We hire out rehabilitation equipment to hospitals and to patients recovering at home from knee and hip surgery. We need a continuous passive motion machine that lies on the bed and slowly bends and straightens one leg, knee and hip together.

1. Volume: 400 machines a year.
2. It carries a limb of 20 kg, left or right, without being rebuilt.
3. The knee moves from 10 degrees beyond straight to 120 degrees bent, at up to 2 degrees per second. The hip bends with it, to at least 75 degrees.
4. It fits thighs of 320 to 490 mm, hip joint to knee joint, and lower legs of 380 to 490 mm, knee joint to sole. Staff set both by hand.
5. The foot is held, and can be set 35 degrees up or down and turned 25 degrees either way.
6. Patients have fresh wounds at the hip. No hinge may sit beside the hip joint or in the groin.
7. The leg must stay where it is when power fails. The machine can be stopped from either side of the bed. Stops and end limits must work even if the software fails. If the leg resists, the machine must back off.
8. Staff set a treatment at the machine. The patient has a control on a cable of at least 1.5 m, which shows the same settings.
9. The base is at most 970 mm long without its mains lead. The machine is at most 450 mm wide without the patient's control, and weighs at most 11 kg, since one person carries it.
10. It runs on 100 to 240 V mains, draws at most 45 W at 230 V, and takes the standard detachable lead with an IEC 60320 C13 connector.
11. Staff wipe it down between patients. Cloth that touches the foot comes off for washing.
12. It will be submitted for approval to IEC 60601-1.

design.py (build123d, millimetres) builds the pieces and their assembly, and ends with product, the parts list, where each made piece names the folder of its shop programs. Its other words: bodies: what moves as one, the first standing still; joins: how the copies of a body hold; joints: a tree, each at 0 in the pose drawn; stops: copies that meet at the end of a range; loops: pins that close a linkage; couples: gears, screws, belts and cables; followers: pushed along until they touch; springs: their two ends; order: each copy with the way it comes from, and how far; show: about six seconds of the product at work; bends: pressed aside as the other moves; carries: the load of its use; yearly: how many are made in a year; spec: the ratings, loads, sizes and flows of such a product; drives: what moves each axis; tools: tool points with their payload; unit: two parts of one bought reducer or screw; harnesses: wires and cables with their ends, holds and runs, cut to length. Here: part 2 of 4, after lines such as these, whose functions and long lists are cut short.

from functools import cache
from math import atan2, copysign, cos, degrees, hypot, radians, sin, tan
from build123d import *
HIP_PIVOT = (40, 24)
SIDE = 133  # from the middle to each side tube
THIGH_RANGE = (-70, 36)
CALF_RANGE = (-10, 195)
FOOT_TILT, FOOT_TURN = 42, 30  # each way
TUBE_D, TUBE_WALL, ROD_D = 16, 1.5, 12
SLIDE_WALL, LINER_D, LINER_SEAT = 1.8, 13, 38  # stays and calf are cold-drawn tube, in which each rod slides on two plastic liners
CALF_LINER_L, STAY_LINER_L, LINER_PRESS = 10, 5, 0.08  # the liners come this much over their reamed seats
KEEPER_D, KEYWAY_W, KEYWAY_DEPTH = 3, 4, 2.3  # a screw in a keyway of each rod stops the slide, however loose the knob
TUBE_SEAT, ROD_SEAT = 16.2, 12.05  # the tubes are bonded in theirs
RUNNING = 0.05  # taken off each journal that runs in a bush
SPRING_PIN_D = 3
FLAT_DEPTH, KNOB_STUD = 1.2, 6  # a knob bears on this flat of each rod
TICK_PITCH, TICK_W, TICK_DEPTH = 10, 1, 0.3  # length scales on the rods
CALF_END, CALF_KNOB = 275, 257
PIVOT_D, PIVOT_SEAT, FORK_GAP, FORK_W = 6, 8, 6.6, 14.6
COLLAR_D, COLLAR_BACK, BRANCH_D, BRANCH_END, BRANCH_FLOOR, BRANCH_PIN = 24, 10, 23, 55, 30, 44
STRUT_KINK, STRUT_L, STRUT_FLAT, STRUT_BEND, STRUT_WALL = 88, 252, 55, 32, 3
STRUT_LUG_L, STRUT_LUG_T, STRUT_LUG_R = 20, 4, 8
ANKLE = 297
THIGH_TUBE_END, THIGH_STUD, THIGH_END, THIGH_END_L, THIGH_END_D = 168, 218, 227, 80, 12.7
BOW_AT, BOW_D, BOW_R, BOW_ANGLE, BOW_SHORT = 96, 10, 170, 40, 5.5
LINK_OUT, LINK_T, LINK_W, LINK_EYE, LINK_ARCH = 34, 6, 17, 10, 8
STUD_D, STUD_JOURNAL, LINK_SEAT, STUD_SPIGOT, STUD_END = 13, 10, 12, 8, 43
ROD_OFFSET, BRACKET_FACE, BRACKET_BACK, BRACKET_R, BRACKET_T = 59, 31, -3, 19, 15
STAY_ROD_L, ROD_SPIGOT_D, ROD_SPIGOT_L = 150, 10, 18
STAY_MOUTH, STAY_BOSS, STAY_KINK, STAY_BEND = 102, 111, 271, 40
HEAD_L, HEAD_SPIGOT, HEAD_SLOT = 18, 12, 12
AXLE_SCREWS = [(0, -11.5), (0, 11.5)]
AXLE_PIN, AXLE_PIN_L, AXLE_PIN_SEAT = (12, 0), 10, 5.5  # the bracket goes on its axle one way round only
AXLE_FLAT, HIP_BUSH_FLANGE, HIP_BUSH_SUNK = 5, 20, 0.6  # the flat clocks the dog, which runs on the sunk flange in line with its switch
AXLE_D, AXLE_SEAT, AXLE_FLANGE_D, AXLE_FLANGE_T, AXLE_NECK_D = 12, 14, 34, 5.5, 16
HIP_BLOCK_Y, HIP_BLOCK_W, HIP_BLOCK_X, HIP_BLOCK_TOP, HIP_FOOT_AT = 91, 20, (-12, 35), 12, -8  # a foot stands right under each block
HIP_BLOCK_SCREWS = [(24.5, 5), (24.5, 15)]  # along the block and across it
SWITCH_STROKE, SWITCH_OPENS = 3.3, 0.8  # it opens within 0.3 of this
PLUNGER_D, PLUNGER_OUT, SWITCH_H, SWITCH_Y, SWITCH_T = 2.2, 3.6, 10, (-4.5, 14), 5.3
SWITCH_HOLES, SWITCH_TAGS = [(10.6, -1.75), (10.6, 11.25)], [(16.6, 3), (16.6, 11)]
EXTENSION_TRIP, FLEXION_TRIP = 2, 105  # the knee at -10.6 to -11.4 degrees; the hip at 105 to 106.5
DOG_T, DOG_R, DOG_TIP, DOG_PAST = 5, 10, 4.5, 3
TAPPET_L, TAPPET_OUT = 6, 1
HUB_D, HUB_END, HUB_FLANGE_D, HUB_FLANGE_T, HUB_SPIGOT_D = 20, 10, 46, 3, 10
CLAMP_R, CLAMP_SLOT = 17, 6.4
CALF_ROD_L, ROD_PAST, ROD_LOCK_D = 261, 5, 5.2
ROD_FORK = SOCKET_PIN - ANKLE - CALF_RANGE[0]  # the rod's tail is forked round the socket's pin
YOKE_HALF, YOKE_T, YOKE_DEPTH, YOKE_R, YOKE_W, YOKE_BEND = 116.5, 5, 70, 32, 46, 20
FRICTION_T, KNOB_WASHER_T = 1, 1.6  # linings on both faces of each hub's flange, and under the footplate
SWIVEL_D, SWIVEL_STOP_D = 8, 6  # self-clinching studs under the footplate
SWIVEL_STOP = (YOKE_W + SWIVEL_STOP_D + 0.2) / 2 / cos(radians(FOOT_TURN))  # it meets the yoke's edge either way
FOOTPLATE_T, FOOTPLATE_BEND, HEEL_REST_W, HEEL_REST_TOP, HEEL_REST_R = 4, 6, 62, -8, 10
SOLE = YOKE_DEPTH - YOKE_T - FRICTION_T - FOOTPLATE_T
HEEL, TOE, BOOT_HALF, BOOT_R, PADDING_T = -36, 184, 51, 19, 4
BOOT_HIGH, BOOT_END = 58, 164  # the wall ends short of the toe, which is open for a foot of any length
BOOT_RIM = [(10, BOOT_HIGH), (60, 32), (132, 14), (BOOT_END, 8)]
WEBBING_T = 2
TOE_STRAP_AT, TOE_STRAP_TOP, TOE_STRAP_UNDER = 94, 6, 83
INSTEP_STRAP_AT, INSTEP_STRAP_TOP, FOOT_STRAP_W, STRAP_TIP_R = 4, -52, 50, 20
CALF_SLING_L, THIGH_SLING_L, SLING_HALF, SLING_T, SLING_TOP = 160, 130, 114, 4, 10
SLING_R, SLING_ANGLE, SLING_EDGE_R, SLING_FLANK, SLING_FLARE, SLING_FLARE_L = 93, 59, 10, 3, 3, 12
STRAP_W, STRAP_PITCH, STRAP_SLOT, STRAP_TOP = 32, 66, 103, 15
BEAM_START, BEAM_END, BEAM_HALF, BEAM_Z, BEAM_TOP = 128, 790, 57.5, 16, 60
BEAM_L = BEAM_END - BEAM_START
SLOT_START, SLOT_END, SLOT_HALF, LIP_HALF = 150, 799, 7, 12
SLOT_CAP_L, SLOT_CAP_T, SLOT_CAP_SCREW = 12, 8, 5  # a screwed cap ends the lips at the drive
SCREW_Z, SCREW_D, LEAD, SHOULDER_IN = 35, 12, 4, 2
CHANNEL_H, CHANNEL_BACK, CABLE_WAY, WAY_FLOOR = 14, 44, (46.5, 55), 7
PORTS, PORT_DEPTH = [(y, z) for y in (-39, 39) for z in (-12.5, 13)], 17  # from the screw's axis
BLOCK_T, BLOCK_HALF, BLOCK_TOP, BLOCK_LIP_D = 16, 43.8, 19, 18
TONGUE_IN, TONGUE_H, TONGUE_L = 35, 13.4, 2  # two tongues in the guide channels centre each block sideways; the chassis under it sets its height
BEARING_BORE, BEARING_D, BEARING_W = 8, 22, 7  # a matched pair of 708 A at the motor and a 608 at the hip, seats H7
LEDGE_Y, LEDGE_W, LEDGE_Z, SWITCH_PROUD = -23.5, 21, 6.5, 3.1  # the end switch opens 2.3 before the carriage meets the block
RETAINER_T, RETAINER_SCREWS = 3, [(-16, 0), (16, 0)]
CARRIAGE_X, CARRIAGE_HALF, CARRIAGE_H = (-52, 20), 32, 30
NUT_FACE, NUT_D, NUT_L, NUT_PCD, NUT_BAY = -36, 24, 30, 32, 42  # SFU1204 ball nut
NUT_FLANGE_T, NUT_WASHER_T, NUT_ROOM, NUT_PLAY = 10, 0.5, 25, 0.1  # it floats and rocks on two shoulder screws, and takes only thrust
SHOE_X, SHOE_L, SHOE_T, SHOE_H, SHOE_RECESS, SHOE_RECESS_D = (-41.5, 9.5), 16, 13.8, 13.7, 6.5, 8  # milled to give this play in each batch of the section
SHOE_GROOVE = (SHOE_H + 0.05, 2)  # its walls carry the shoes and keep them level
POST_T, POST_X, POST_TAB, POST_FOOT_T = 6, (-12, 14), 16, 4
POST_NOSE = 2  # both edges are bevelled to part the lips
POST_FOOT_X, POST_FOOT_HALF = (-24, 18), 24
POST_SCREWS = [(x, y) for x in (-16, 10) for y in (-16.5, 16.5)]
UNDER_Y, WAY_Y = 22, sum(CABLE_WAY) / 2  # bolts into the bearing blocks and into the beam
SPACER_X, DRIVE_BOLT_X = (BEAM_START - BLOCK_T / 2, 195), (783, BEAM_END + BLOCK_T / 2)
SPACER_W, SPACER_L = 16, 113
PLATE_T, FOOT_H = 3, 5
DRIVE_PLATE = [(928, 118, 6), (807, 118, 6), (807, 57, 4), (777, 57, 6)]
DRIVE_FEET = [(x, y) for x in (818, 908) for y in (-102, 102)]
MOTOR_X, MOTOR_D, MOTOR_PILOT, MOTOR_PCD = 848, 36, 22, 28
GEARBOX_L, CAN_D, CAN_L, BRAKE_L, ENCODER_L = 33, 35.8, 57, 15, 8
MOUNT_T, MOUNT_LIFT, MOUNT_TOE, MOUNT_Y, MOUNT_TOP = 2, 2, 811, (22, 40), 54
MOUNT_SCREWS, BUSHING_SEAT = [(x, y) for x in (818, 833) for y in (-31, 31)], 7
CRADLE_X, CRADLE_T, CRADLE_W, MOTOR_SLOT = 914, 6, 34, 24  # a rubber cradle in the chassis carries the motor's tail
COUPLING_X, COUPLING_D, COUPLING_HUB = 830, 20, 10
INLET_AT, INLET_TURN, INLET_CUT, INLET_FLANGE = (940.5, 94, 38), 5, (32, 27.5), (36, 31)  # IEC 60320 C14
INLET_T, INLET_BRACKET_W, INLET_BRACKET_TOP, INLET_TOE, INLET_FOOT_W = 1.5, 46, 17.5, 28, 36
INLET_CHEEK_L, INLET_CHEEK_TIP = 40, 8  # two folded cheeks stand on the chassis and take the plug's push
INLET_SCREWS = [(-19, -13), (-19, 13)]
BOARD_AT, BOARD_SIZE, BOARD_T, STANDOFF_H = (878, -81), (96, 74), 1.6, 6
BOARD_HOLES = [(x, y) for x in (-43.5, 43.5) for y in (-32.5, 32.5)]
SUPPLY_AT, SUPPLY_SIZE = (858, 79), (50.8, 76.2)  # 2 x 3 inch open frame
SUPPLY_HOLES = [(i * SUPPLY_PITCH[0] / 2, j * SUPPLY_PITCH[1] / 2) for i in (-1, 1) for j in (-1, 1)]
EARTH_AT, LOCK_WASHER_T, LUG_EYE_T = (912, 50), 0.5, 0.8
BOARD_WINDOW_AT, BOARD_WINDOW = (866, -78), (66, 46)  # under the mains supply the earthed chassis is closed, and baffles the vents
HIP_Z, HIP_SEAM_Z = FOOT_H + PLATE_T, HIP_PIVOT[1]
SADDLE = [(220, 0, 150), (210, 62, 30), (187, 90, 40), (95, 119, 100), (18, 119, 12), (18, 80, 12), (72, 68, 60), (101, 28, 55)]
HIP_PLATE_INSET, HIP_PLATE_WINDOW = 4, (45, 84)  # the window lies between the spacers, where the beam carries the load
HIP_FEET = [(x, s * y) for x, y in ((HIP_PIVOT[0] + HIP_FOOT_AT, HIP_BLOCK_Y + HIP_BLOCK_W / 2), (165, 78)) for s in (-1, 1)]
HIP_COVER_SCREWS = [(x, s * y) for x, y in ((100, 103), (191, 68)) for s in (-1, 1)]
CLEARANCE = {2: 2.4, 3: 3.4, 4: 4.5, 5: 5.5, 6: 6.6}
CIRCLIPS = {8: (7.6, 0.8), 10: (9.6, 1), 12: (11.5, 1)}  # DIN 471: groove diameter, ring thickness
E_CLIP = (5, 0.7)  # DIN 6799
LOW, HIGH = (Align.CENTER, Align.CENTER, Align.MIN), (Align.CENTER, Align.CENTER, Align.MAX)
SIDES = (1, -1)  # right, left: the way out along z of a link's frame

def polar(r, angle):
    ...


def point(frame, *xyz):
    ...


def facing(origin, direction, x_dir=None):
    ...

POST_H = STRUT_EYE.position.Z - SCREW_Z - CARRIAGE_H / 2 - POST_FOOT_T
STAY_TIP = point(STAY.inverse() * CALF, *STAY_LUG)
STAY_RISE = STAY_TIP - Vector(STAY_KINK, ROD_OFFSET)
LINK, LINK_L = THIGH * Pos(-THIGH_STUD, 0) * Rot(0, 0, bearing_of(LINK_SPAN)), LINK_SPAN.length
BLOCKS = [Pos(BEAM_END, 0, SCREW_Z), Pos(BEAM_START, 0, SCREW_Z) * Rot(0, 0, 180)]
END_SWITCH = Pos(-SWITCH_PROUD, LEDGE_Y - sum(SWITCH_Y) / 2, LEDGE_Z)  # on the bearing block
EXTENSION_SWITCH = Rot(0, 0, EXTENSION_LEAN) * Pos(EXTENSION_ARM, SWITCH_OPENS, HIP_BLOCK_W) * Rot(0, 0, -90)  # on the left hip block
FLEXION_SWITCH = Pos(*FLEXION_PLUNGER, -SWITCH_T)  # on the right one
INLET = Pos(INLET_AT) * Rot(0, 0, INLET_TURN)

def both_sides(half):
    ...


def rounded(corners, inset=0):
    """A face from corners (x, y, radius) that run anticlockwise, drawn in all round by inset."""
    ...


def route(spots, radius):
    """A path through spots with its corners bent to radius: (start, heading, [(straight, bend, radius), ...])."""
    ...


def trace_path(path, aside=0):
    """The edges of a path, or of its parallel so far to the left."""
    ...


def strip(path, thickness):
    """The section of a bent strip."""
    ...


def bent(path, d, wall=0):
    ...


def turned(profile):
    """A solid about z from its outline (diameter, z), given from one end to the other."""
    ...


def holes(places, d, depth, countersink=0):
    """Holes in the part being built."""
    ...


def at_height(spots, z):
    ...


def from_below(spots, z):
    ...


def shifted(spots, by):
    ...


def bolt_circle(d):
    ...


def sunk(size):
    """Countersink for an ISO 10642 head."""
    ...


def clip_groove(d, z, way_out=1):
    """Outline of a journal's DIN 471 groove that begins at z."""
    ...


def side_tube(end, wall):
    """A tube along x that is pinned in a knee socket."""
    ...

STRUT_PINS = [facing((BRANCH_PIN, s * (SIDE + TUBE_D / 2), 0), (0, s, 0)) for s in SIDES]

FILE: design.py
STRUT_HALF = [(BRANCH_FLOOR, SIDE), (STRUT_KINK, SIDE), (STRUT_L, STRUT_FLAT)]
STRUT_PATH = route(STRUT_HALF + [(x, -y) for x, y in STRUT_HALF[::-1]], STRUT_BEND)


def make_strut():
    with BuildPart() as strut:
        add(bent(STRUT_PATH, TUBE_D, STRUT_WALL))
        holes([place * Pos(0, 0, 1) for place in STRUT_PINS], SPRING_PIN_D, TUBE_D + 2)
    return strut.part


def make_strut_lug():
    with BuildPart() as lug:
        with BuildSketch():
            Circle(STRUT_LUG_R)
            Polygon((0, STRUT_LUG_R), (-STRUT_LUG_L, STRUT_LUG_R - 2), (-STRUT_LUG_L, 2 - STRUT_LUG_R), (0, -STRUT_LUG_R), align=None)
            Circle(PIVOT_D / 2, mode=Mode.SUBTRACT)
            with Locations((-STRUT_LUG_L, 0)):
                Circle(TUBE_D / 2 + 0.05, mode=Mode.SUBTRACT)
        extrude(amount=STRUT_LUG_T / 2, both=True)
    return lug.part


PIVOT_SHANK, PIVOT_CLIP = PIVOT_D - RUNNING, FORK_W + 0.4
PIVOT_PIN = [(6, 2.5), (10, 1.2), (10, 0), (PIVOT_SHANK, 0), (PIVOT_SHANK, -PIVOT_CLIP), (E_CLIP[0], -PIVOT_CLIP), (E_CLIP[0], -PIVOT_CLIP - 0.8),
             (PIVOT_SHANK, -PIVOT_CLIP - 0.8), (PIVOT_SHANK, -PIVOT_CLIP - 2), (PIVOT_D - 1, -PIVOT_CLIP - 2.5)]


def make_pivot_pin():
    return turned(PIVOT_PIN)


# Thigh frame and links

BOW_LEG = (SIDE - BOW_R * sin(radians(BOW_ANGLE))) / cos(radians(BOW_ANGLE)) - BOW_SHORT
BOW_PATH = (tuple(Vector(-SIDE, 0) + polar(BOW_SHORT, -BOW_ANGLE))[:2], -BOW_ANGLE, [(BOW_LEG, 2 * BOW_ANGLE, BOW_R), (BOW_LEG, 0, 0)])


def make_thigh_tube():
    return side_tube(THIGH_TUBE_END, TUBE_WALL)


def make_thigh_bow():
    with BuildPart() as bow:
        add(bent(BOW_PATH, BOW_D))
        with GridLocations(2 * SIDE, 0, 2, 1):  # coped to the thigh tubes
            Cylinder(TUBE_D / 2, 2 * BOW_D, mode=Mode.SUBTRACT)
    return bow.part


def make_thigh_end():
    with BuildPart() as end:
        with BuildSketch(Plane.YZ.offset(THIGH_STUD - THIGH_END)):
            Circle(THIGH_END_D / 2)
        extrude(amount=THIGH_END_L)
        holes([Pos(0, 0, THIGH_END_D)], STUD_SPIGOT, 2 * THIGH_END_D)
    return end.part


LINK_CLIP = LINK_OUT + LINK_T + 0.4
LINK_JOURNAL = [(STUD_D, LINK_OUT - 1), (STUD_JOURNAL - RUNNING, LINK_OUT - 1), *clip_groove(STUD_JOURNAL, LINK_CLIP),
                (STUD_JOURNAL - RUNNING, STUD_END - 0.4), (STUD_JOURNAL - 0.8, STUD_END)]
LINK_STUD = [(STUD_SPIGOT - 1, -THIGH_END_D / 2), (STUD_SPIGOT - 0.1, 0.5 - THIGH_END_D / 2), (STUD_SPIGOT - 0.1, THIGH_END_D / 2), (STUD_D, THIGH_END_D / 2), *LINK_JOURNAL]
BOSS_FOOT, BOSS_THREAD = 5.5, 14
STAY_BOSS_OUTLINE = [(STUD_D, BOSS_FOOT), *LINK_JOURNAL]


def make_link_stud():
    return turned(LINK_STUD)


def make_link():
    with BuildPart() as link:
        with BuildSketch():
            SlotArc(Edge.make_three_point_arc((0, 0), (LINK_L / 2, LINK_ARCH), (LINK_L, 0)), LINK_W)
            with Locations((0, 0), (LINK_L, 0)):
                Circle(LINK_EYE)
                Circle(LINK_SEAT / 2, mode=Mode.SUBTRACT)
        extrude(amount=LINK_T)
    return link.part


# Stays and hip pivots

STAY_PATH = route([(STAY_MOUTH, ROD_OFFSET), (STAY_KINK, ROD_OFFSET), tuple(STAY_TIP - STAY_RISE.normalized() * HEAD_L)[:2]], STAY_BEND)
STAY_OPENING = facing((STAY_MOUTH, ROD_OFFSET, 0), (-1, 0, 0))


def make_right_stay_tube():
    with BuildPart() as tube:
        add(bent(STAY_PATH, TUBE_D, SLIDE_WALL))
        holes([STAY_OPENING], LINER_D, LINER_SEAT, LINER_D + 0.8)
        holes(from_below([(STAY_BOSS, ROD_OFFSET)], -TUBE_D), KEEPER_D, TUBE_D)
        holes([Pos(STAY_BOSS, ROD_OFFSET, TUBE_D)], CLEARANCE[6], TUBE_D)
    return tube.part


def make_left_stay_tube():
    with BuildPart() as tube:
        mirror(make_right_stay_tube(), about=Plane.XY)
    return tube.part


def make_stay_boss():
    with BuildPart() as boss:
        add(turned(STAY_BOSS_OUTLINE))
        Cylinder(TUBE_D / 2, 2 * STUD_D, rotation=(0, 90, 0), mode=Mode.SUBTRACT)
        holes([Pos(0, 0, STUD_END)], 6, STUD_END)
        holes([Pos(0, 0, STUD_END - BOSS_THREAD)], CLEARANCE[6], STUD_END)
    return boss.part


HEAD_PLUG_D = TUBE_D - 2 * SLIDE_WALL - 0.2
STAY_HEAD_OUTLINE = [(HEAD_PLUG_D - 1, -HEAD_L - HEAD_SPIGOT), (HEAD_PLUG_D, 0.5 - HEAD_L - HEAD_SPIGOT), (HEAD_PLUG_D, -HEAD_L), (TUBE_D, -HEAD_L), (TUBE_D, 0)]


def make_stay_head():
    r = TUBE_D / 2
    with BuildPart() as head:
        with BuildSketch():
            with BuildLine():
                Polyline((r, 0), (-HEAD_L - HEAD_SPIGOT, 0), *[(x, d / 2) for d, x in STAY_HEAD_OUTLINE])
                RadiusArc((0, r), (r, 0), r)
            make_face()
        revolve(axis=Axis.X)
        Box(2 * HEAD_SLOT, 2 * TUBE_D, FORK_GAP, mode=Mode.SUBTRACT)
        with Locations(*[(0, 0, s * (FORK_W / 2 + 1)) for s in SIDES]):  # flats for the pin's head and clip
            Box(TUBE_D, TUBE_D, 2, mode=Mode.SUBTRACT)
        holes([Pos(0, 0, r)], PIVOT_D, TUBE_D)
    return head.part


def flat_span(travel):
    return travel[0] - KNOB_STUD / 2 - 1, travel[1] + KNOB_STUD / 2 + 1


def keyway_ends(travel):
    return [x + s * (KEYWAY_W - KEEPER_D) / 2 for x, s in zip(travel, SIDES)]


def ticks(travel):
    return range(travel[0], travel[1] + 1, TICK_PITCH)


def flat_and_keyway(travel):
    """A sliding rod's flat for the knob, with its length scale, and the keeper's keyway opposite."""
    start, stop = flat_span(travel)
    with Locations((sum(travel) / 2, 0, ROD_D / 2 - FLAT_DEPTH)):
        Box(stop - start, ROD_D, ROD_D, align=LOW, mode=Mode.SUBTRACT)
    with Locations(*[(x, 0, ROD_D / 2 - FLAT_DEPTH) for x in ticks(travel)]):
        Box(TICK_W, ROD_D, 2 * TICK_DEPTH, mode=Mode.SUBTRACT)
    with BuildSketch(Plane.XY.offset(-ROD_D / 2)) as keyway:
        SlotCenterPoint((sum(travel) / 2, 0), (keyway_ends(travel)[0], 0), KEYWAY_W)
    extrude(keyway.sketch, amount=KEYWAY_DEPTH, mode=Mode.SUBTRACT)


STAY_TRAVEL, CALF_TRAVEL = [STAY_BOSS - BRACKET_FACE + x for x in THIGH_RANGE], [CALF_KNOB - ANKLE - x for x in CALF_RANGE[::-1]]  # of knob and keeper, along each rod
STAY_ROD = [(ROD_SPIGOT_D - 1, -ROD_SPIGOT_L), (ROD_SPIGOT_D - 0.05, 0.5 - ROD_SPIGOT_L), (ROD_SPIGOT_D - 0.05, 0), (ROD_D, 0), (ROD_D, STAY_ROD_L - 1), (ROD_D - 2, STAY_ROD_L)]
CALF_ROD = [(ROD_D - 2, ROD_PAST - CALF_ROD_L), (ROD_D, ROD_PAST - CALF_ROD_L + 1), (ROD_D, ROD_PAST - 0.5), (ROD_D - 1, ROD_PAST)]


def make_stay_rod():
    with BuildPart() as rod:
        add(turned(STAY_ROD), rotation=(0, 90, 0))
        flat_and_keyway(STAY_TRAVEL)
    return rod.part


BRACKET_MOUTH = facing((BRACKET_FACE, ROD_OFFSET, 0), (1, 0, 0))


def make_right_hip_bracket():
    top = ROD_OFFSET + TUBE_D / 2 + 1
    with BuildPart() as bracket:
        with BuildSketch():
            Circle(BRACKET_R)
            add(rounded([(*tuple(polar(BRACKET_R, -10))[:2], 0), (BRACKET_FACE, 2 * ROD_OFFSET - top, 0), (BRACKET_FACE, top, 0), (BRACKET_BACK, top, 2), (*tuple(polar(BRACKET_R, 166))[:2], 0)]))
        extrude(amount=BRACKET_T / 2, both=True)
        holes(at_height(AXLE_SCREWS, BRACKET_T / 2), CLEARANCE[5], BRACKET_T, sunk(5))
        holes(from_below([AXLE_PIN], -BRACKET_T / 2), CLEARANCE[SPRING_PIN_D], AXLE_PIN_SEAT)
        holes([BRACKET_MOUTH], ROD_SPIGOT_D, ROD_SPIGOT_L + 1)
    return bracket.part


def make_left_hip_bracket():
    with BuildPart() as bracket:
        mirror(make_right_hip_bracket(), about=Plane.XY)
    return bracket.part


AXLE_FACE = SIDE - BRACKET_T / 2
DOG_FACE = HIP_BLOCK_Y + HIP_BUSH_SUNK - 1.1
AXLE_SHOULDER, AXLE_CLIP, AXLE_FLAT_END = HIP_BLOCK_Y + HIP_BLOCK_W - HIP_BUSH_SUNK + 1 - AXLE_FACE, DOG_FACE - DOG_T - 0.1 - AXLE_FACE, DOG_FACE - AXLE_FACE
HIP_AXLE = [(AXLE_FLANGE_D, 0), (AXLE_FLANGE_D, -AXLE_FLANGE_T), (AXLE_NECK_D, -AXLE_FLANGE_T), (AXLE_NECK_D, AXLE_SHOULDER), (AXLE_D - RUNNING, AXLE_SHOULDER),
            *clip_groove(AXLE_D, AXLE_CLIP, -1), (AXLE_D - RUNNING, AXLE_CLIP - 2.3), (AXLE_D - 1, AXLE_CLIP - 2.8)]


def make_hip_axle():
    with BuildPart() as axle:
        add(turned(HIP_AXLE))
        holes(at_height(AXLE_SCREWS, 0), 5, AXLE_FLANGE_T)
        holes(at_height([AXLE_PIN], 0), SPRING_PIN_D, AXLE_FLANGE_T)
        with Locations((0, -AXLE_FLAT, AXLE_FLAT_END)):
            Box(AXLE_D, AXLE_D, 2 * DOG_T, align=(Align.CENTER, Align.MAX, Align.MAX), mode=Mode.SUBTRACT)
    return axle.part


HIP_BLOCK_FOOT = HIP_Z - HIP_PIVOT[1]
HIP_BLOCK_TAPS = [facing((x, HIP_BLOCK_FOOT, z), (0, -1, 0)) for x, z in HIP_BLOCK_SCREWS]
HIP_FOOT_TAP = facing((HIP_FOOT_AT, HIP_BLOCK_FOOT, HIP_BLOCK_W / 2), (0, -1, 0))
HIP_BUSH_SEATS = at_height([(0, 0)], HIP_BLOCK_W - HIP_BUSH_SUNK) + from_below([(0, 0)], HIP_BUSH_SUNK)
EXTENSION_TAPS = [EXTENSION_SWITCH * place for place in at_height(SWITCH_HOLES, 0)]
FLEXION_TAPS = [FLEXION_SWITCH * place for place in from_below(SWITCH_HOLES, SWITCH_T)]


def make_hip_block():
    (back, front), low = HIP_BLOCK_X, HIP_BLOCK_FOOT
    with BuildPart() as block:
        with BuildSketch():
            add(rounded([(back, low, 0), (front, low, 0), (front, HIP_BLOCK_TOP, 6), (back, HIP_BLOCK_TOP, 10)]))
        extrude(amount=HIP_BLOCK_W)
        holes([Pos(0, 0, HIP_BLOCK_W), Rot(180, 0, 0)], HIP_BUSH_FLANGE + 0.5, HIP_BUSH_SUNK)
        holes(HIP_BUSH_SEATS, AXLE_SEAT, HIP_BLOCK_W, AXLE_SEAT + 0.8)
        holes(HIP_BLOCK_TAPS, 5, 14)
        holes([HIP_FOOT_TAP], 3, 8)
        holes(EXTENSION_TAPS + FLEXION_TAPS, 2, 6)
    return block.part


TAPPET = Pos(0, 0, DOG_T / 2 - HIP_BLOCK_W) * EXTENSION_SWITCH * facing((SWITCH_OPENS - TAPPET_OUT - DOG_TIP, 0, 0), (-1, 0, 0))


def dog_screw(trip):
    """It points up, square to the stay's rod."""
    return facing(polar(DOG_R, trip + 90) + (0, 0, DOG_T / 2), polar(1, trip + 90))


def dog_bore(trip, side):
    """The axle's flat faces down on the right and up on the left."""
    with BuildSketch() as bore:
        Circle(AXLE_D / 2)
        with PolarLocations(AXLE_FLAT + RUNNING / 2, 1, trip - 90 * side):
            Rectangle(AXLE_D, AXLE_D, align=(Align.MIN, Align.CENTER), mode=Mode.SUBTRACT)
    return bore.face()


def dog(switch, trip, side, tappet=0):
    """As it stands when its finger, square to the plunger, opens the switch."""
    reach, face = -point(switch.inverse(), 0, 0).Y, SWITCH_OPENS - tappet
    tip = copysign(DOG_PAST, reach)
    finger = [(face, -reach), (face, tip), (face - DOG_TIP, tip), (face - DOG_TIP, -reach)]
    with BuildPart() as piece:
        with BuildSketch():
            Circle(DOG_R)
            Polygon(*[tuple(point(switch, *spot))[:2] for spot in finger], align=None)
            add(dog_bore(trip, side), mode=Mode.SUBTRACT)
        extrude(amount=DOG_T)
        holes([dog_screw(trip)], 3, DOG_R)
        if tappet:
            holes([TAPPET], 3, DOG_TIP)
    return piece.part


def make_extension_dog():
    return dog(EXTENSION_SWITCH, EXTENSION_TRIP, -1, TAPPET_OUT)


def make_flexion_dog():
    return dog(FLEXION_SWITCH, FLEXION_TRIP, 1)


# Foot

def make_calf_rod():
    with BuildPart() as rod:
        add(turned(CALF_ROD), rotation=(0, 90, 0))
        flat_and_keyway(CALF_TRAVEL)
        with BuildSketch():  # fork
            SlotCenterPoint((ROD_PAST - CALF_ROD_L, 0), (ROD_FORK, 0), KEYWAY_W)
        extrude(amount=ROD_D, both=True, mode=Mode.SUBTRACT)
        holes([Pos(0, 0, ROD_D)], ROD_LOCK_D, 2 * ROD_D)  # the pivot screw locks the rod in its hub
    return rod.part


CHEEK_OUT, CHEEK_IN = YOKE_HALF - SIDE, YOKE_HALF - YOKE_T - SIDE
HUB_BACK, HUB_MOUTH = CHEEK_OUT + FRICTION_T, facing((-HUB_D / 2, 0, 0), (-1, 0, 0))
HUB_FRONT, HUB_TIP = HUB_BACK + HUB_FLANGE_T, CHEEK_IN - 0.2
ANKLE_HUB = [(HUB_SPIGOT_D - 1, HUB_TIP), (HUB_SPIGOT_D - 0.1, HUB_TIP + 0.4), (HUB_SPIGOT_D - 0.1, HUB_BACK), (HUB_FLANGE_D, HUB_BACK), (HUB_FLANGE_D, HUB_FRONT - 0.5),
             (HUB_FLANGE_D - 1, HUB_FRONT), (HUB_D, HUB_FRONT), (HUB_D, HUB_END - 1), (HUB_D - 2, HUB_END)]


def arc_about(radius, middle, each_way):
    return Edge.make_three_point_arc(*[polar(radius, middle + k * each_way) for k in (-1, 0, 1)])


def make_ankle_hub():
    with BuildPart() as hub:
        add(turned(ANKLE_HUB))
        with BuildSketch(Plane.XY.offset(HUB_BACK)):
            SlotArc(arc_about(CLAMP_R, 0, FOOT_TILT), CLAMP_SLOT)
        extrude(amount=HUB_FLANGE_T, mode=Mode.SUBTRACT)
        holes([HUB_MOUTH * Pos(0, 0, 1)], ROD_SEAT, HUB_D / 2 + ROD_PAST + 1)
        holes(from_below([(0, 0)], HUB_TIP), 5, -HUB_TIP)
    return hub.part


YOKE_MID = YOKE_HALF - YOKE_T / 2
YOKE_PATH = route([(-YOKE_R, YOKE_MID), (YOKE_DEPTH - YOKE_T / 2, YOKE_MID), (YOKE_DEPTH - YOKE_T / 2, -YOKE_MID), (-YOKE_R, -YOKE_MID)], YOKE_BEND + YOKE_T / 2)
CHEEK_L, CLINCH_SEAT = YOKE_DEPTH - YOKE_T - YOKE_BEND, 8.7


def yoke_cheek():
    tangent = polar(YOKE_R, 76)
    with BuildSketch() as cheek:
        Circle(YOKE_R)
        Polygon((tangent.X, -tangent.Y), (CHEEK_L, -YOKE_W / 2), (YOKE_DEPTH, -YOKE_W / 2), (YOKE_DEPTH, YOKE_W / 2), (CHEEK_L, YOKE_W / 2), (tangent.X, tangent.Y), align=None)
    return cheek.sketch


def make_yoke():
    with BuildPart() as yoke:
        with BuildSketch(Plane.XZ):
            add(strip(YOKE_PATH, YOKE_T))
        extrude(amount=YOKE_R + 1, both=True)
        extrude(yoke_cheek(), amount=SIDE, both=True, mode=Mode.INTERSECT)
        holes([Pos(0, 0, SIDE)], HUB_SPIGOT_D, 2 * SIDE)
        holes([Pos(CLAMP_R, 0, SIDE)], CLINCH_SEAT, 2 * SIDE)
        holes([facing((YOKE_DEPTH, 0, 0), (1, 0, 0))], SWIVEL_D + 0.3, YOKE_T)
    return yoke.part


def boot_plan(inset):
    return rounded([(HEEL, -BOOT_HALF, BOOT_R), (TOE, -BOOT_HALF, BOOT_R), (TOE, BOOT_HALF, BOOT_R), (HEEL, BOOT_HALF, BOOT_R)], inset)


HEEL_REST = HEEL - FOOTPLATE_BEND - FOOTPLATE_T / 2 - 1
HEEL_PATH = route([(SOLE + FOOTPLATE_T / 2, HEEL), (SOLE + FOOTPLATE_T / 2, HEEL_REST), (HEEL_REST_TOP, HEEL_REST)], FOOTPLATE_BEND + FOOTPLATE_T / 2)


def make_footplate():
    with BuildPart() as plate:
        extrude(strip(HEEL_PATH, FOOTPLATE_T), amount=HEEL_REST_W / 2, both=True)
        fillet(plate.edges().filter_by(Axis.Y).group_by(Axis.X)[0], HEEL_REST_R)
        with BuildSketch(Plane.YZ.offset(SOLE)):
            add(boot_plan(0))
            Circle(SWIVEL_D / 2, mode=Mode.SUBTRACT)
            with Locations((SWIVEL_STOP, 0)):
                Circle(SWIVEL_STOP_D / 2, mode=Mode.SUBTRACT)
        extrude(amount=FOOTPLATE_T)
    return plate.part


def make_boot_sole():
    with BuildPart() as sole:
        extrude(boot_plan(PADDING_T), amount=PADDING_T)
    return sole.part


BOOT_MID = [(BOOT_END, PADDING_T / 2 - BOOT_HALF), (HEEL + PADDING_T / 2, PADDING_T / 2 - BOOT_HALF)]
BOOT_PATH = route(BOOT_MID + [(x, -y) for x, y in BOOT_MID[::-1]], BOOT_R - PADDING_T / 2)


def make_boot_wall():
    with BuildPart() as wall:
        extrude(strip(BOOT_PATH, PADDING_T), amount=BOOT_HIGH, dir=(0, 0, 1))
        with BuildSketch(Plane.XZ):
            Polygon(*BOOT_RIM, (BOOT_END, BOOT_HIGH), align=None)
        extrude(amount=BOOT_HALF, both=True, mode=Mode.SUBTRACT)
    return wall.part


def webbing(path, width, tip_r=0):
    with BuildPart() as strap:
        extrude(strip(path, WEBBING_T), amount=width / 2, both=True)
        if tip_r:
            tip = strap.faces().sort_by_distance(trace_path(path)[-1] @ 1)[0]
            fillet(tip.edges().sort_by(SortBy.LENGTH)[:2], tip_r)
    return strap.part


# Each strap closes over the foot by hook and loop, as tight as it is drawn
STRAP_SIDE = BOOT_HALF + WEBBING_T / 2
TOE_PATH = route([(TOE_STRAP_TOP + WEBBING_T + 0.1, 25), (TOE_STRAP_TOP + WEBBING_T + 0.1, -STRAP_SIDE), (TOE_STRAP_UNDER, -STRAP_SIDE), (TOE_STRAP_UNDER, STRAP_SIDE),
                  (TOE_STRAP_TOP, STRAP_SIDE), (TOE_STRAP_TOP, -40)], 18)
INSTEP_PATH = route([(SOLE, STRAP_SIDE), (INSTEP_STRAP_TOP, STRAP_SIDE), (INSTEP_STRAP_TOP, -STRAP_SIDE)], 30)
TONGUE_PATH = route([(SOLE, -STRAP_SIDE), (INSTEP_STRAP_TOP + WEBBING_T, -STRAP_SIDE), (INSTEP_STRAP_TOP + WEBBING_T, 22)], 22)


def make_toe_strap():
    return webbing(TOE_PATH, FOOT_STRAP_W, STRAP_TIP_R)


def make_instep_strap():
    return webbing(INSTEP_PATH, FOOT_STRAP_W, STRAP_TIP_R)


def make_instep_tongue():
    return webbing(TONGUE_PATH, FOOT_STRAP_W, STRAP_TIP_R)


# Slings: x across, y up, z along the limb

def sling_path(flare):
    flank, a = SLING_FLANK + flare, radians(SLING_ANGLE)
    flange = SLING_HALF + 2 - (SLING_R + SLING_EDGE_R) * sin(a) - flank * cos(a)
    return (-SLING_HALF - 2, SLING_TOP - SLING_T / 2), 0, [(flange, -SLING_ANGLE, SLING_EDGE_R), (flank, 2 * SLING_ANGLE, SLING_R), (flank, -SLING_ANGLE, SLING_EDGE_R), (flange, 0, 0)]


def sling_rows(length):
    return [(-length / 2 - 2, SLING_FLARE), (SLING_FLARE_L - length / 2, 0), (length / 2 - SLING_FLARE_L, 0), (length / 2 + 2, SLING_FLARE)]


def make_calf_sling(length=CALF_SLING_L):
    with BuildPart() as sling:
        loft([Pos(0, 0, z) * strip(sling_path(flare), SLING_T) for z, flare in sling_rows(length)], ruled=True)
        with BuildSketch(Plane.XZ.offset(-SLING_TOP - 1)):
            RectangleRounded(2 * SLING_HALF, length, 5)
        extrude(amount=SLING_R, taper=-1, mode=Mode.INTERSECT)
        with BuildSketch(Plane.XZ.offset(-SLING_TOP)):
            with GridLocations(2 * STRAP_SLOT - WEBBING_T, STRAP_PITCH, 2, 2):
                SlotOverall(STRAP_W + 4, 2 * WEBBING_T, rotation=90)
        extrude(amount=SLING_T, mode=Mode.SUBTRACT)
    return sling.part


def make_thigh_sling():
    return make_calf_sling(THIGH_SLING_L)


def strap_path(d, tail):
    """Wound round a tube, up through the sling's slot, and back over itself to its hook-and-loop tail."""
    r, reach, rise, small, large = (d + WEBBING_T) / 2, SIDE - STRAP_SLOT, 22, 4, 7
    a = radians(rise)
    under = (reach - r * sin(a) - small * (1 - sin(a))) / cos(a)
    up = STRAP_TOP - small - (under * sin(a) + (small - r) * cos(a))
    over = reach + r + WEBBING_T + 0.1 - small - large
    return (-4, r), 0, [(4, -180 - rise, r), (under, rise - 90, small), (up, -90, small), (over, -90, large), *tail]


CALF_STRAP_PATH = strap_path(TUBE_D, [(56, 0, 0)])
KNEE_STRAP_PATH = strap_path(TUBE_D, [(22, -62, 30), (50, 0, 0)])
HIP_STRAP_PATH = strap_path(THIGH_END_D, [(26, -30, 30), (8, 0, 0)])


def make_calf_strap():
    return webbing(CALF_STRAP_PATH, STRAP_W)


def make_long_thigh_strap():
    return webbing(KNEE_STRAP_PATH, STRAP_W)


def make_short_thigh_strap():
    return webbing(HIP_STRAP_PATH, STRAP_W)


# Beam and carriage

def beam_section():
    """y across, z from the floor: a closed tube with two guide channels, two cable ways and four screw ports."""
    low, high, floor = SCREW_Z - CHANNEL_H / 2, SCREW_Z + CHANNEL_H / 2, BEAM_Z + 2.5
    outside = [(BEAM_HALF, BEAM_Z, 3), (BEAM_HALF, 52, 8), (21.5, 58, 3), (19, BEAM_TOP, 1), (LIP_HALF + 0.2, BEAM_TOP, 0.5), (LIP_HALF + 0.2, BEAM_TOP - 2, 0)]
    inside = [(34.5, floor, 1), (34.5, low, 0.5), (CHANNEL_BACK, low, 0.4), (CHANNEL_BACK, high, 0.4), (34.5, high, 0.5), (34.5, 53.4, 1), (19, BEAM_TOP - 4, 5)]
    cable_way = [(CABLE_WAY[0], BEAM_Z + WAY_FLOOR, 1), (CABLE_WAY[1], BEAM_Z + WAY_FLOOR, 1), (CABLE_WAY[1], 50, 5.5), (CABLE_WAY[0], 51.4, 1)]
    with BuildSketch() as section:
        add(rounded(outside + [(-y, z, r) for y, z, r in outside[::-1]]))
        add(rounded(inside + [(-y, z, r) for y, z, r in inside[::-1]]), mode=Mode.SUBTRACT)
        add([rounded(cable_way), rounded([(-y, z, r) for y, z, r in cable_way[::-1]])], mode=Mode.SUBTRACT)
        with Locations(*shifted(PORTS, (0, SCREW_Z))):
            Circle(3.3 / 2, mode=Mode.SUBTRACT)
        with Locations(*[(y - copysign(3, y), SCREW_Z + z) for y, z in PORTS]):
            Rectangle(6, 1.6, mode=Mode.SUBTRACT)
    return section.sketch


BEAM_PORTS = [block * facing((0, y, z), (1, 0, 0)) for block in BLOCKS for y, z in PORTS]
BEAM_BOLTS = [(x, s * WAY_Y) for x in (SPACER_X[1], DRIVE_BOLT_X[0]) for s in SIDES]

def make_beam():
    with BuildPart() as beam:
        extrude(Plane.YZ.offset(BEAM_START) * beam_section(), amount=BEAM_L)
        with BuildSketch(Plane.XY.offset(BEAM_TOP)):
            with Locations(((SLOT_START + SLOT_END) / 2, 0)):
                SlotCenterToCenter(SLOT_END - SLOT_START, 2 * SLOT_HALF)
        extrude(amount=-5, mode=Mode.SUBTRACT)
        holes(BEAM_PORTS, 4, PORT_DEPTH)
        holes(from_below(BEAM_BOLTS, BEAM_Z), 4, WAY_FLOOR)
    return beam.part


LIP_L = BEAM_END - SLOT_START - 1
LIP = [(0, 3), (0, 2), (5.4, -1.6), (5.4, -5.6), (8.5, -5.6), (8.5, -4.2), (SLOT_HALF, -4.2), (SLOT_HALF, -2), (LIP_HALF, -2), (LIP_HALF, 0), (4.6, 0)]  # the two meet as a roof, which the post parts


def make_slot_lip():
    with BuildPart() as lip:
        with BuildSketch(Plane.YZ):
            Polygon(*LIP, align=None)
        extrude(amount=LIP_L / 2, both=True)
    return lip.part


def make_slot_end():
    with BuildPart() as cap:
        with BuildSketch():
            add(rounded(both_sides([(SLOT_CAP_L - SLOT_CAP_SCREW, LIP_HALF + 2, 4), (0.2 - SLOT_CAP_SCREW, LIP_HALF + 2, 1)])))
            Circle(CLEARANCE[3] / 2, mode=Mode.SUBTRACT)
        extrude(amount=SLOT_CAP_T)
    return cap.part


SLOT_CAP_TAP = Pos(SLOT_CAP_SCREW, 0, BLOCK_TOP)
BLOCK_BOLTS = from_below([(BLOCK_T / 2, s * UNDER_Y) for s in SIDES], BEAM_Z - SCREW_Z)
END_SWITCH_TAPS = [END_SWITCH * place for place in at_height(SWITCH_HOLES, 0)]
TONGUES = [Plane.YZ.offset(-TONGUE_L) * Pos(s * (TONGUE_IN + BLOCK_HALF) / 2, 0) * Rectangle(BLOCK_HALF - TONGUE_IN, TONGUE_H).face() for s in SIDES]


def on_block(spots, x=BLOCK_T):
    return [facing((x, y, z), (1, 0, 0)) for y, z in spots]


def make_bearing_block():
    with BuildPart() as block:
        with Locations((0, 0, BEAM_Z - SCREW_Z)):
            Box(BLOCK_T, 2 * BLOCK_HALF, BLOCK_TOP + SCREW_Z - BEAM_Z, align=(Align.MIN, Align.CENTER, Align.MIN))
        extrude(TONGUES, amount=TONGUE_L)
        chamfer(block.edges().group_by(Axis.X)[0], 0.5)
        holes(on_block([(0, 0)]), BEARING_D, 2 * BEARING_W, BEARING_D + 0.8)
        holes(on_block([(0, 0)]), BLOCK_LIP_D, BLOCK_T)
        holes(on_block(PORTS), CLEARANCE[4], BLOCK_T)
        holes(on_block(RETAINER_SCREWS), 3, 8)
        with Locations((0, LEDGE_Y, LEDGE_Z)):
            Box(2 * BLOCK_T, LEDGE_W, BLOCK_TOP, align=LOW, mode=Mode.SUBTRACT)
        holes(END_SWITCH_TAPS, 2, 6)
        holes([SLOT_CAP_TAP], 3, 6)
        holes(BLOCK_BOLTS, 4, 12)
    return block.part


def make_bearing_retainer():
    with BuildPart() as retainer:
        with BuildSketch():
            Circle(BEARING_D / 2 + 2)
            SlotCenterToCenter(2 * RETAINER_SCREWS[1][0], 9)
            Circle(BLOCK_LIP_D / 2, mode=Mode.SUBTRACT)
            with Locations(*RETAINER_SCREWS):
                Circle(CLEARANCE[3] / 2, mode=Mode.SUBTRACT)
        extrude(amount=RETAINER_T)
    return retainer.part


SHOES = [facing((x, s * (CARRIAGE_HALF - SHOE_GROOVE[1]), 0), (0, s, 0), (1, 0, 0)) for s in SIDES for x in SHOE_X]
NUT = facing((NUT_FACE, 0, 0), (-1, 0, 0), (0, 1, 0))
NUT_HOLES = [(s * NUT_PCD / 2, 0) for s in SIDES]
NUT_TAPS = [NUT * place for place in at_height(NUT_HOLES, 0)]


def make_carriage():
    back, front = CARRIAGE_X
    with BuildPart() as carriage:
        with BuildSketch():
            add(rounded(both_sides([(front, CARRIAGE_HALF, 0), (back, CARRIAGE_HALF, 0), (back, NUT_BAY / 2, 0), (NUT_FACE, NUT_BAY / 2, 0)])))
        extrude(amount=CARRIAGE_H / 2, both=True)
        with Locations(*[((back + front) / 2, s * CARRIAGE_HALF) for s in SIDES]):
            Box(front - back, 2 * SHOE_GROOVE[1], SHOE_GROOVE[0], mode=Mode.SUBTRACT)
        holes([NUT], NUT_ROOM, NUT_L + 1)
        holes([NUT], SCREW_D + 4, front - back)
        holes(NUT_TAPS, 3, 9)
        holes(SHOES, 4, 12)
        holes(at_height(POST_SCREWS, CARRIAGE_H / 2), 4, 8.5)
    return carriage.part


def make_guide_shoe():
    with BuildPart() as shoe:
        with BuildSketch():
            RectangleRounded(SHOE_L, SHOE_H, 1.5)  # the round corners lead it into the channel
        extrude(amount=SHOE_T)
        chamfer(shoe.edges().group_by(Axis.Z)[-1], 0.6)
        with Locations((0, 0, SHOE_T)):
            CounterBoreHole(CLEARANCE[4] / 2, SHOE_RECESS_D / 2, SHOE_RECESS)
    return shoe.part


POST_FLANKS = [Plane((s * STRUT_LUG_R, 0, 0), Vector(x - s * STRUT_LUG_R, -POST_H) * s, (0, 0, 1)) for s, x in zip(SIDES, POST_X[::-1])]  # y points out of the edge


def make_post():
    back, front = POST_X
    with BuildPart() as post:
        with BuildSketch():
            Circle(STRUT_LUG_R)
            Polygon((-STRUT_LUG_R, 0), (back, -POST_H), (front, -POST_H), (STRUT_LUG_R, 0), align=None)
            with Locations((0, -POST_H)):
                Rectangle(POST_TAB, 2 * POST_FOOT_T - 2)  # welded from below
            Circle(PIVOT_SEAT / 2, mode=Mode.SUBTRACT)
        extrude(amount=POST_T / 2, both=True)
        with BuildSketch(*[Plane(flank.location * Plane.YZ.location) for flank in POST_FLANKS]):
            with GridLocations(0, POST_T, 1, 2):
                RegularPolygon(POST_NOSE, 4)
        extrude(amount=2 * POST_H, both=True, mode=Mode.SUBTRACT)
    return post.part


def make_post_foot():
    with BuildPart() as foot:
        with BuildSketch():
            add(rounded(both_sides([(x, POST_FOOT_HALF, 4) for x in POST_FOOT_X[::-1]])))
            Rectangle(POST_TAB + 0.2, POST_T + 0.2, mode=Mode.SUBTRACT)
        extrude(amount=POST_FOOT_T)
        holes(at_height(POST_SCREWS, POST_FOOT_T), CLEARANCE[4], POST_FOOT_T, sunk(4))
    return foot.part


# Chassis

DRIVE_BOLTS = [(x, s * y) for x, y in zip(DRIVE_BOLT_X, (WAY_Y, UNDER_Y)) for s in SIDES]
HIP_BOLTS = [(x, s * y) for x, y in zip(SPACER_X, (UNDER_Y, WAY_Y)) for s in SIDES]
SPACER_HOLES = [Pos(0, y) for _, y in HIP_BOLTS]
HIP_BLOCK_BOLTS = [(HIP_PIVOT[0] + x, s * (HIP_BLOCK_Y + y)) for s in SIDES for x, y in HIP_BLOCK_SCREWS]
STANDOFFS = shifted(BOARD_HOLES, BOARD_AT) + shifted(SUPPLY_HOLES, SUPPLY_AT)
INLET_BOLTS = [tuple(point(INLET, x, y))[:2] for x, y in INLET_SCREWS]
PLATE_TAPS = STANDOFFS + MOUNT_SCREWS + INLET_BOLTS + DRIVE_FEET


def make_drive_plate():
    end = DRIVE_PLATE[0][0]
    with BuildPart() as plate:
        with BuildSketch():
            add(rounded(both_sides([(MOTOR_X - 6, MOTOR_SLOT / 2, 3), (end, MOTOR_SLOT / 2, 3), *DRIVE_PLATE])))
            with Locations(BOARD_WINDOW_AT):
                RectangleRounded(*BOARD_WINDOW, 5, mode=Mode.SUBTRACT)
        extrude(amount=PLATE_T)
        holes(at_height(DRIVE_BOLTS, PLATE_T), CLEARANCE[4], PLATE_T)
        holes(at_height(PLATE_TAPS, PLATE_T), 3, PLATE_T)
        holes(at_height([EARTH_AT], PLATE_T), 4, PLATE_T)
    return plate.part


def make_hip_plate():
    with BuildPart() as plate:
        with BuildSketch():
            add(rounded(both_sides(SADDLE), HIP_PLATE_INSET))
            with Locations((sum(SPACER_X) / 2, 0)):
                RectangleRounded(*HIP_PLATE_WINDOW, 10, mode=Mode.SUBTRACT)
        extrude(amount=PLATE_T)
        for spots, d in ((HIP_BOLTS, CLEARANCE[4]), (HIP_BLOCK_BOLTS, CLEARANCE[5]), (HIP_COVER_SCREWS + HIP_FEET[:2], CLEARANCE[3]), (HIP_FEET[2:], 3)):
            holes(at_height(spots, PLATE_T), d, PLATE_T)
    return plate.part


def make_beam_spacer():
    with BuildPart() as spacer:
        Box(SPACER_W, SPACER_L, BEAM_Z - HIP_Z, align=HIGH)
        holes(SPACER_HOLES, CLEARANCE[4], BEAM_Z)
    return spacer.part


MOUNT_Z = BEAM_Z + MOUNT_LIFT + MOUNT_T / 2 - SCREW_Z
MOUNT_PATH = route([(-MOUNT_T / 2, MOUNT_TOP - SCREW_Z), (-MOUNT_T / 2, MOUNT_Z), (MOUNT_TOE - MOTOR_X, MOUNT_Z)], 1.5 * MOUNT_T)
MOUNT_RELIEF = (MOUNT_Y[0] - MOUNT_T, MOUNT_Z + 1.5 * MOUNT_T + 1)


def make_motor_bracket():
    with BuildPart() as bracket:
        extrude(Plane.XZ * strip(MOUNT_PATH, MOUNT_T), amount=MOUNT_Y[1], both=True)
        with Locations((0, 0, MOUNT_RELIEF[1])):
            Box(100, 2 * MOUNT_Y[0], 20, align=HIGH, mode=Mode.SUBTRACT)
        with Locations((-MOUNT_T / 2, 0, 0)):
            Box(MOUNT_T, 2 * MOUNT_RELIEF[0], -MOUNT_Z, align=HIGH)
        holes(on_block([(0, 0)], 0), MOTOR_PILOT + 0.2, MOUNT_T)
        holes(on_block(bolt_circle(MOTOR_PCD), 0), CLEARANCE[3], MOUNT_T)
        holes(at_height(shifted(MOUNT_SCREWS, (-MOTOR_X, 0)), 0), BUSHING_SEAT, SCREW_Z)
    return bracket.part


def make_motor_cradle():
    with BuildPart() as cradle:
        with BuildSketch():
            with Locations((0, BEAM_Z - 2 * PLATE_T)):
                Rectangle(CRADLE_W, 14, align=(Align.CENTER, Align.MIN))
            with Locations((0, BEAM_Z - PLATE_T / 2)), GridLocations(CRADLE_W, 0, 2, 1):
                Rectangle(CRADLE_W - MOTOR_SLOT, PLATE_T, mode=Mode.SUBTRACT)
            with Locations((0, SCREW_Z)):
                Circle(CAN_D / 2, mode=Mode.SUBTRACT)
        extrude(amount=CRADLE_T)
    return cradle.part


INLET_SILL = BEAM_Z - INLET_AT[2]
INLET_Z, INLET_HALF, INLET_RELIEF = INLET_SILL + INLET_T / 2, (INLET_BRACKET_W - INLET_T) / 2, 3 * INLET_T
INLET_PATH = route([(-INLET_TOE, INLET_Z), (-INLET_T / 2, INLET_Z), (-INLET_T / 2, INLET_SILL + INLET_RELIEF)], 1.5 * INLET_T)
INLET_PLAN = route([(-INLET_CHEEK_L, -INLET_HALF), (-INLET_T / 2, -INLET_HALF), (-INLET_T / 2, INLET_HALF), (-INLET_CHEEK_L, INLET_HALF)], 1.5 * INLET_T)
INLET_CHEEK_CUT = [(0, INLET_SILL + INLET_CHEEK_TIP), (INLET_CHEEK_L - INLET_CHEEK_TIP, INLET_BRACKET_TOP), (0, INLET_BRACKET_TOP)]  # from the cheek's free end


def make_inlet_bracket():
    with BuildPart() as bracket:
        extrude(Pos(0, 0, INLET_SILL) * strip(INLET_PLAN, INLET_T), amount=INLET_BRACKET_TOP - INLET_SILL, dir=(0, 0, 1))
        with BuildSketch(Plane.XZ):
            Polygon(*shifted(INLET_CHEEK_CUT, (-INLET_CHEEK_L, 0)), align=None)
        extrude(amount=INLET_BRACKET_W, both=True, mode=Mode.SUBTRACT)
        with Locations((0, 0, INLET_SILL)):
            Box(4 * INLET_T, INLET_FOOT_W + 2 * INLET_T, INLET_RELIEF, align=LOW, mode=Mode.SUBTRACT)
        extrude(Plane.XZ * strip(INLET_PATH, INLET_T), amount=INLET_FOOT_W / 2, both=True)
        Box(4 * INLET_T, *INLET_CUT, mode=Mode.SUBTRACT)
        holes(at_height(INLET_SCREWS, 0), CLEARANCE[3], INLET_AT[2])
    return bracket.part


def make_main_board():
    with BuildPart() as board:
        Box(*BOARD_SIZE, BOARD_T, align=LOW)
        holes(at_height(BOARD_HOLES, BOARD_T), 3.2, BOARD_T)
    return board.part


# Bought pieces

def hexagon(across_flats, z, height, mode=Mode.ADD):
    with BuildSketch(Plane.XY.offset(z)) as flats:
        RegularPolygon(across_flats / 2, 6, major_radius=False)
    extrude(flats.sketch, amount=height, mode=mode)


def make_screw(name):
    """A screw by its standard name, such as ISO4762 M4x12."""
    kind, size = name.split()
    d, length = map(float, size.lstrip("M").split("x"))
    cap = {2: 3.8, 3: 5.5, 4: 7, 5: 8.5}.get(d)
    head = {"ISO4762": [(d, 0), (cap, 0), (cap, d)],
            "ISO7380": [(d, 0), (1.9 * d, 0), (1.72 * d, 0.22 * d), (0.9 * d, 0.55 * d)],
            "ISO10642": [(d, (d - sunk(d)) / 2), (sunk(d), 0)],
            "ISO4026": [(d, 0)],
            "TAPPING": [(d, 0), (1.9 * d, 0), (1.9 * d, 0.48 * d), (1.25 * d, 0.83 * d)]}[kind]
    tip = [(0.2 * d, -length), (d, 0.8 * d - length)] if kind == "TAPPING" else [(0.78 * d, -length), (d, 0.12 * d - length)]
    with BuildPart() as screw:
        add(turned(tip + head))
        hexagon((0.5 if kind == "ISO4026" else 0.65) * d, head[-1][1], -0.45 * d, Mode.SUBTRACT)
    return screw.part


def make_ring(bore, profile):
    with BuildPart() as ring:
        add(turned(profile))
        Hole(bore / 2)
    return ring.part


def make_washer(bore, outside, thickness):
    return make_ring(bore, [(outside, 0), (outside, thickness)])


def make_liner(length):
    return make_washer(ROD_D + RUNNING, LINER_D + LINER_PRESS, length)


def make_flanged_bush(bore, outside, length, flange):
    return make_ring(bore, [(outside - 0.6, 1 - length), (outside, 1.8 - length), (outside, 0), (flange, 0), (flange, 1)])


def make_nut(d, across_flats, height):
    with BuildPart() as nut:
        hexagon(across_flats, 0, height)
        Hole(d / 2)
    return nut.part


def make_circlip(d):
    groove, thickness = CIRCLIPS[d]
    with BuildPart() as clip:
        with BuildSketch():
            with Locations((0, 0.3)):
                Circle(groove / 2 + 1.4)
            Rectangle(0.84 * d, groove / 2 + 2.2, align=(Align.CENTER, Align.MAX))
            Circle(groove / 2, mode=Mode.SUBTRACT)
            Rectangle(0.24 * d, d, align=(Align.CENTER, Align.MAX), mode=Mode.SUBTRACT)
            with Locations(*[(s * 0.27 * d, -groove / 2 - 0.9) for s in SIDES]):
                Circle(0.6, mode=Mode.SUBTRACT)
        extrude(amount=thickness)
    return clip.part


def make_e_clip():
    with BuildPart() as clip:
        add(make_washer(E_CLIP[0], 11, E_CLIP[1]))
        Box(6, 0.82 * E_CLIP[0], 2, align=(Align.MIN, Align.CENTER, Align.CENTER), mode=Mode.SUBTRACT)
    return clip.part


def make_pin(d, length):
    return turned([(d, 0), (d, length - 0.5), (d - 1, length)])


def make_spring_pin(length):
    return make_ring(1.8, [(SPRING_PIN_D, -length / 2), (SPRING_PIN_D, length / 2)])


def make_standoff():
    with BuildPart() as standoff:
        hexagon(5.5, 0, STANDOFF_H)
        Cylinder(1.5, 6, align=HIGH)
        holes([Pos(0, 0, STANDOFF_H)], 3, 4.5)
    return standoff.part


def make_shoulder_screw(shoulder):
    with BuildPart() as screw:
        add(turned([(3, -7), (3, 0), (4, 0), (4, shoulder), (7, shoulder), (7, shoulder + 3)]))
        hexagon(2, shoulder + 3, -1.5, Mode.SUBTRACT)
    return screw.part


def make_motor_bushing():
    return make_ring(4, [(10, 0), (10, MOUNT_LIFT), (BUSHING_SEAT, MOUNT_LIFT), (BUSHING_SEAT, MOUNT_LIFT + MOUNT_T), (10, MOUNT_LIFT + MOUNT_T), (10, 6.3)])


def make_rubber_foot():
    with BuildPart() as foot:
        add(make_ring(3.3, [(17, 0), (20, FOOT_H)]))
        holes(from_below([(0, 0)], 0), 8, 3)
    return foot.part


def star_grip(d, hub):
    with BuildSketch(Plane.XY.offset(hub)) as star:
        Circle(d / 2)
        with PolarLocations(0.56 * d, 6):
            Circle(0.17 * d, mode=Mode.SUBTRACT)
        fillet(star.vertices(), 2)
    grip = extrude(star.sketch, amount=hub)
    fillet(grip.edges().group_by(Axis.Z)[-1], 1.5)


def make_star_knob(stud):
    """DIN 6336, 32 across, with an M6 stud."""
    with BuildPart() as knob:
        star_grip(32, 10)
        add(turned([(4.8, -stud), (6, 0.6 - stud), (6, 0), (12, 0), (14, 10)]))
    return knob.part


def make_swivel_knob():  # DIN 6336, 40 across, with an M8 bush
    with BuildPart() as knob:
        star_grip(40, 13)
        add(turned([(14, 0), (16, 13)]))
        holes(from_below([(0, 0)], 0), SWIVEL_D, 14)
    return knob.part


def make_ankle_knob():
    with BuildPart() as knob:
        add(turned([(4.8, -16), (6, -15.4), (6, 0), (11, 0), (11, 21), (20, 21), (20, 29), (18, 30)]))
        with Locations((0, 0, 21)):
            with PolarLocations(10.3, 18):
                Cylinder(0.9, 10, align=LOW, mode=Mode.SUBTRACT)
    return knob.part


THREAD_END, THREAD_START = BEAM_END + SHOULDER_IN, BEAM_START - SHOULDER_IN - 1
LOCK_NUT_X, TAIL_CLIP_X = THREAD_END + 2 * BEARING_W, THREAD_START - BEARING_W


def make_ball_screw():
    """Rolled 12 x 4; z is the machine's x."""
    floor, t = CIRCLIPS[BEARING_BORE]
    drive = LOCK_NUT_X + 8.5
    with BuildPart() as screw:
        add(turned([(BEARING_BORE, TAIL_CLIP_X - 3), (BEARING_BORE, TAIL_CLIP_X - t - 0.1), (floor, TAIL_CLIP_X - t - 0.1), (floor, TAIL_CLIP_X), (BEARING_BORE, TAIL_CLIP_X),
                    (BEARING_BORE, THREAD_START), (SCREW_D, THREAD_START), (SCREW_D, THREAD_END), (BEARING_BORE, THREAD_END), (BEARING_BORE, drive), (6, drive), (6, drive + 12)]))
        with Locations((3.5, 0, drive + 1)):
            Box(2, 6, 12, align=LOW, mode=Mode.SUBTRACT)  # flat for the coupling's set screw
    return screw.part


def make_ball_nut():
    with BuildPart() as nut:
        add(make_ring(SCREW_D + 0.4, [(NUT_D - 1.6, -NUT_L), (NUT_D - 0.02, 0.8 - NUT_L), (NUT_D - 0.02, 0), (40, 0), (40, NUT_FLANGE_T)]))
        Box(40, 30, 4 * NUT_L, mode=Mode.INTERSECT)
        holes(at_height(bolt_circle(NUT_PCD) + NUT_HOLES, NUT_FLANGE_T), CLEARANCE[4], NUT_FLANGE_T)
    return nut.part


def coupling_jaws(turn, z, height, mode):
    with BuildSketch(Plane.XY.offset(z)) as jaws:
        for angle in (turn, turn + 180):
            Polygon((0, 0), *[tuple(polar(COUPLING_D, angle + k))[:2] for k in (-22, 22)], align=None)
        Circle(COUPLING_D / 2, mode=Mode.INTERSECT)
        Circle(5.5, mode=Mode.SUBTRACT)
    extrude(jaws.sketch, amount=height, mode=mode)


def make_coupling_hub(bore, turn):
    with BuildPart() as hub:
        add(make_ring(bore, [(COUPLING_D, COUPLING_HUB / 2), (COUPLING_D, 1.5 * COUPLING_HUB)]))
        coupling_jaws(turn, COUPLING_HUB / 2, 1 - COUPLING_HUB, Mode.ADD)
        holes([facing((COUPLING_D, 0, COUPLING_HUB), (1, 0, 0))], 4, COUPLING_D)
    return hub.part


def make_coupling_spider():
    with BuildPart() as spider:
        add(make_ring(8.5, [(COUPLING_D - 0.4, -COUPLING_HUB / 2), (COUPLING_D - 0.4, COUPLING_HUB / 2)]))
        for turn in (0, 90):
            coupling_jaws(turn, -COUPLING_HUB / 2, COUPLING_HUB, Mode.SUBTRACT)
    return spider.part


def make_gearbox():
    with BuildPart() as box:
        add(turned([(MOTOR_D, -GEARBOX_L), (MOTOR_D, 0), (MOTOR_PILOT, 0), (MOTOR_PILOT, 2.5)]))
        holes(at_height(bolt_circle(MOTOR_PCD), 0), 3, 7)
        holes([Pos(0, 0, 3)], 8.2, 10)
    return box.part


def make_gearbox_shaft():
    with BuildPart() as shaft:
        add(turned([(8, -7), (8, 19.6), (7.2, 20)]))
        with Locations((7, 0, 5)):
            Box(8, 8, 15, align=LOW, mode=Mode.SUBTRACT)
    return shaft.part


def make_can(d, length):
    return turned([(d - 2, -length), (d, 1 - length), (d, 0)])


SUPPLY_PLUGS = [(0, s * 32, 11) for s in SIDES]  # mains in, 24 V out


def make_supply():
    with BuildPart() as supply:
        Box(*SUPPLY_SIZE, BOARD_T, align=LOW)
        holes(at_height(SUPPLY_HOLES, BOARD_T), 3.2, BOARD_T)
        with Locations((4, -6, 0)):
            Box(26, 24, 22, align=LOW)  # transformer
        with Locations((6, 17, 0), (-16, -18, 0)):
            Cylinder(7, 22, align=LOW)
        with Locations((-18, 8, 0)):
            Box(10, 28, 20, align=LOW)  # heat sink
        with Locations(*SUPPLY_PLUGS):
            Box(12, 8, 10, align=HIGH)  # JST VH headers
    return supply.part


INLET_PINS = [(-7, 3), (7, 3), (0, 7)]  # live, neutral, earth


def c14_outline(play):
    x, y = 12.3 - play, 8.3 - play
    return rounded([(-x, 5 - y, 0), (x, 5 - y, 0), (x, y, 0), (x - 5, 5 + y, 0), (5 - x, 5 + y, 0), (-x, y, 0)])
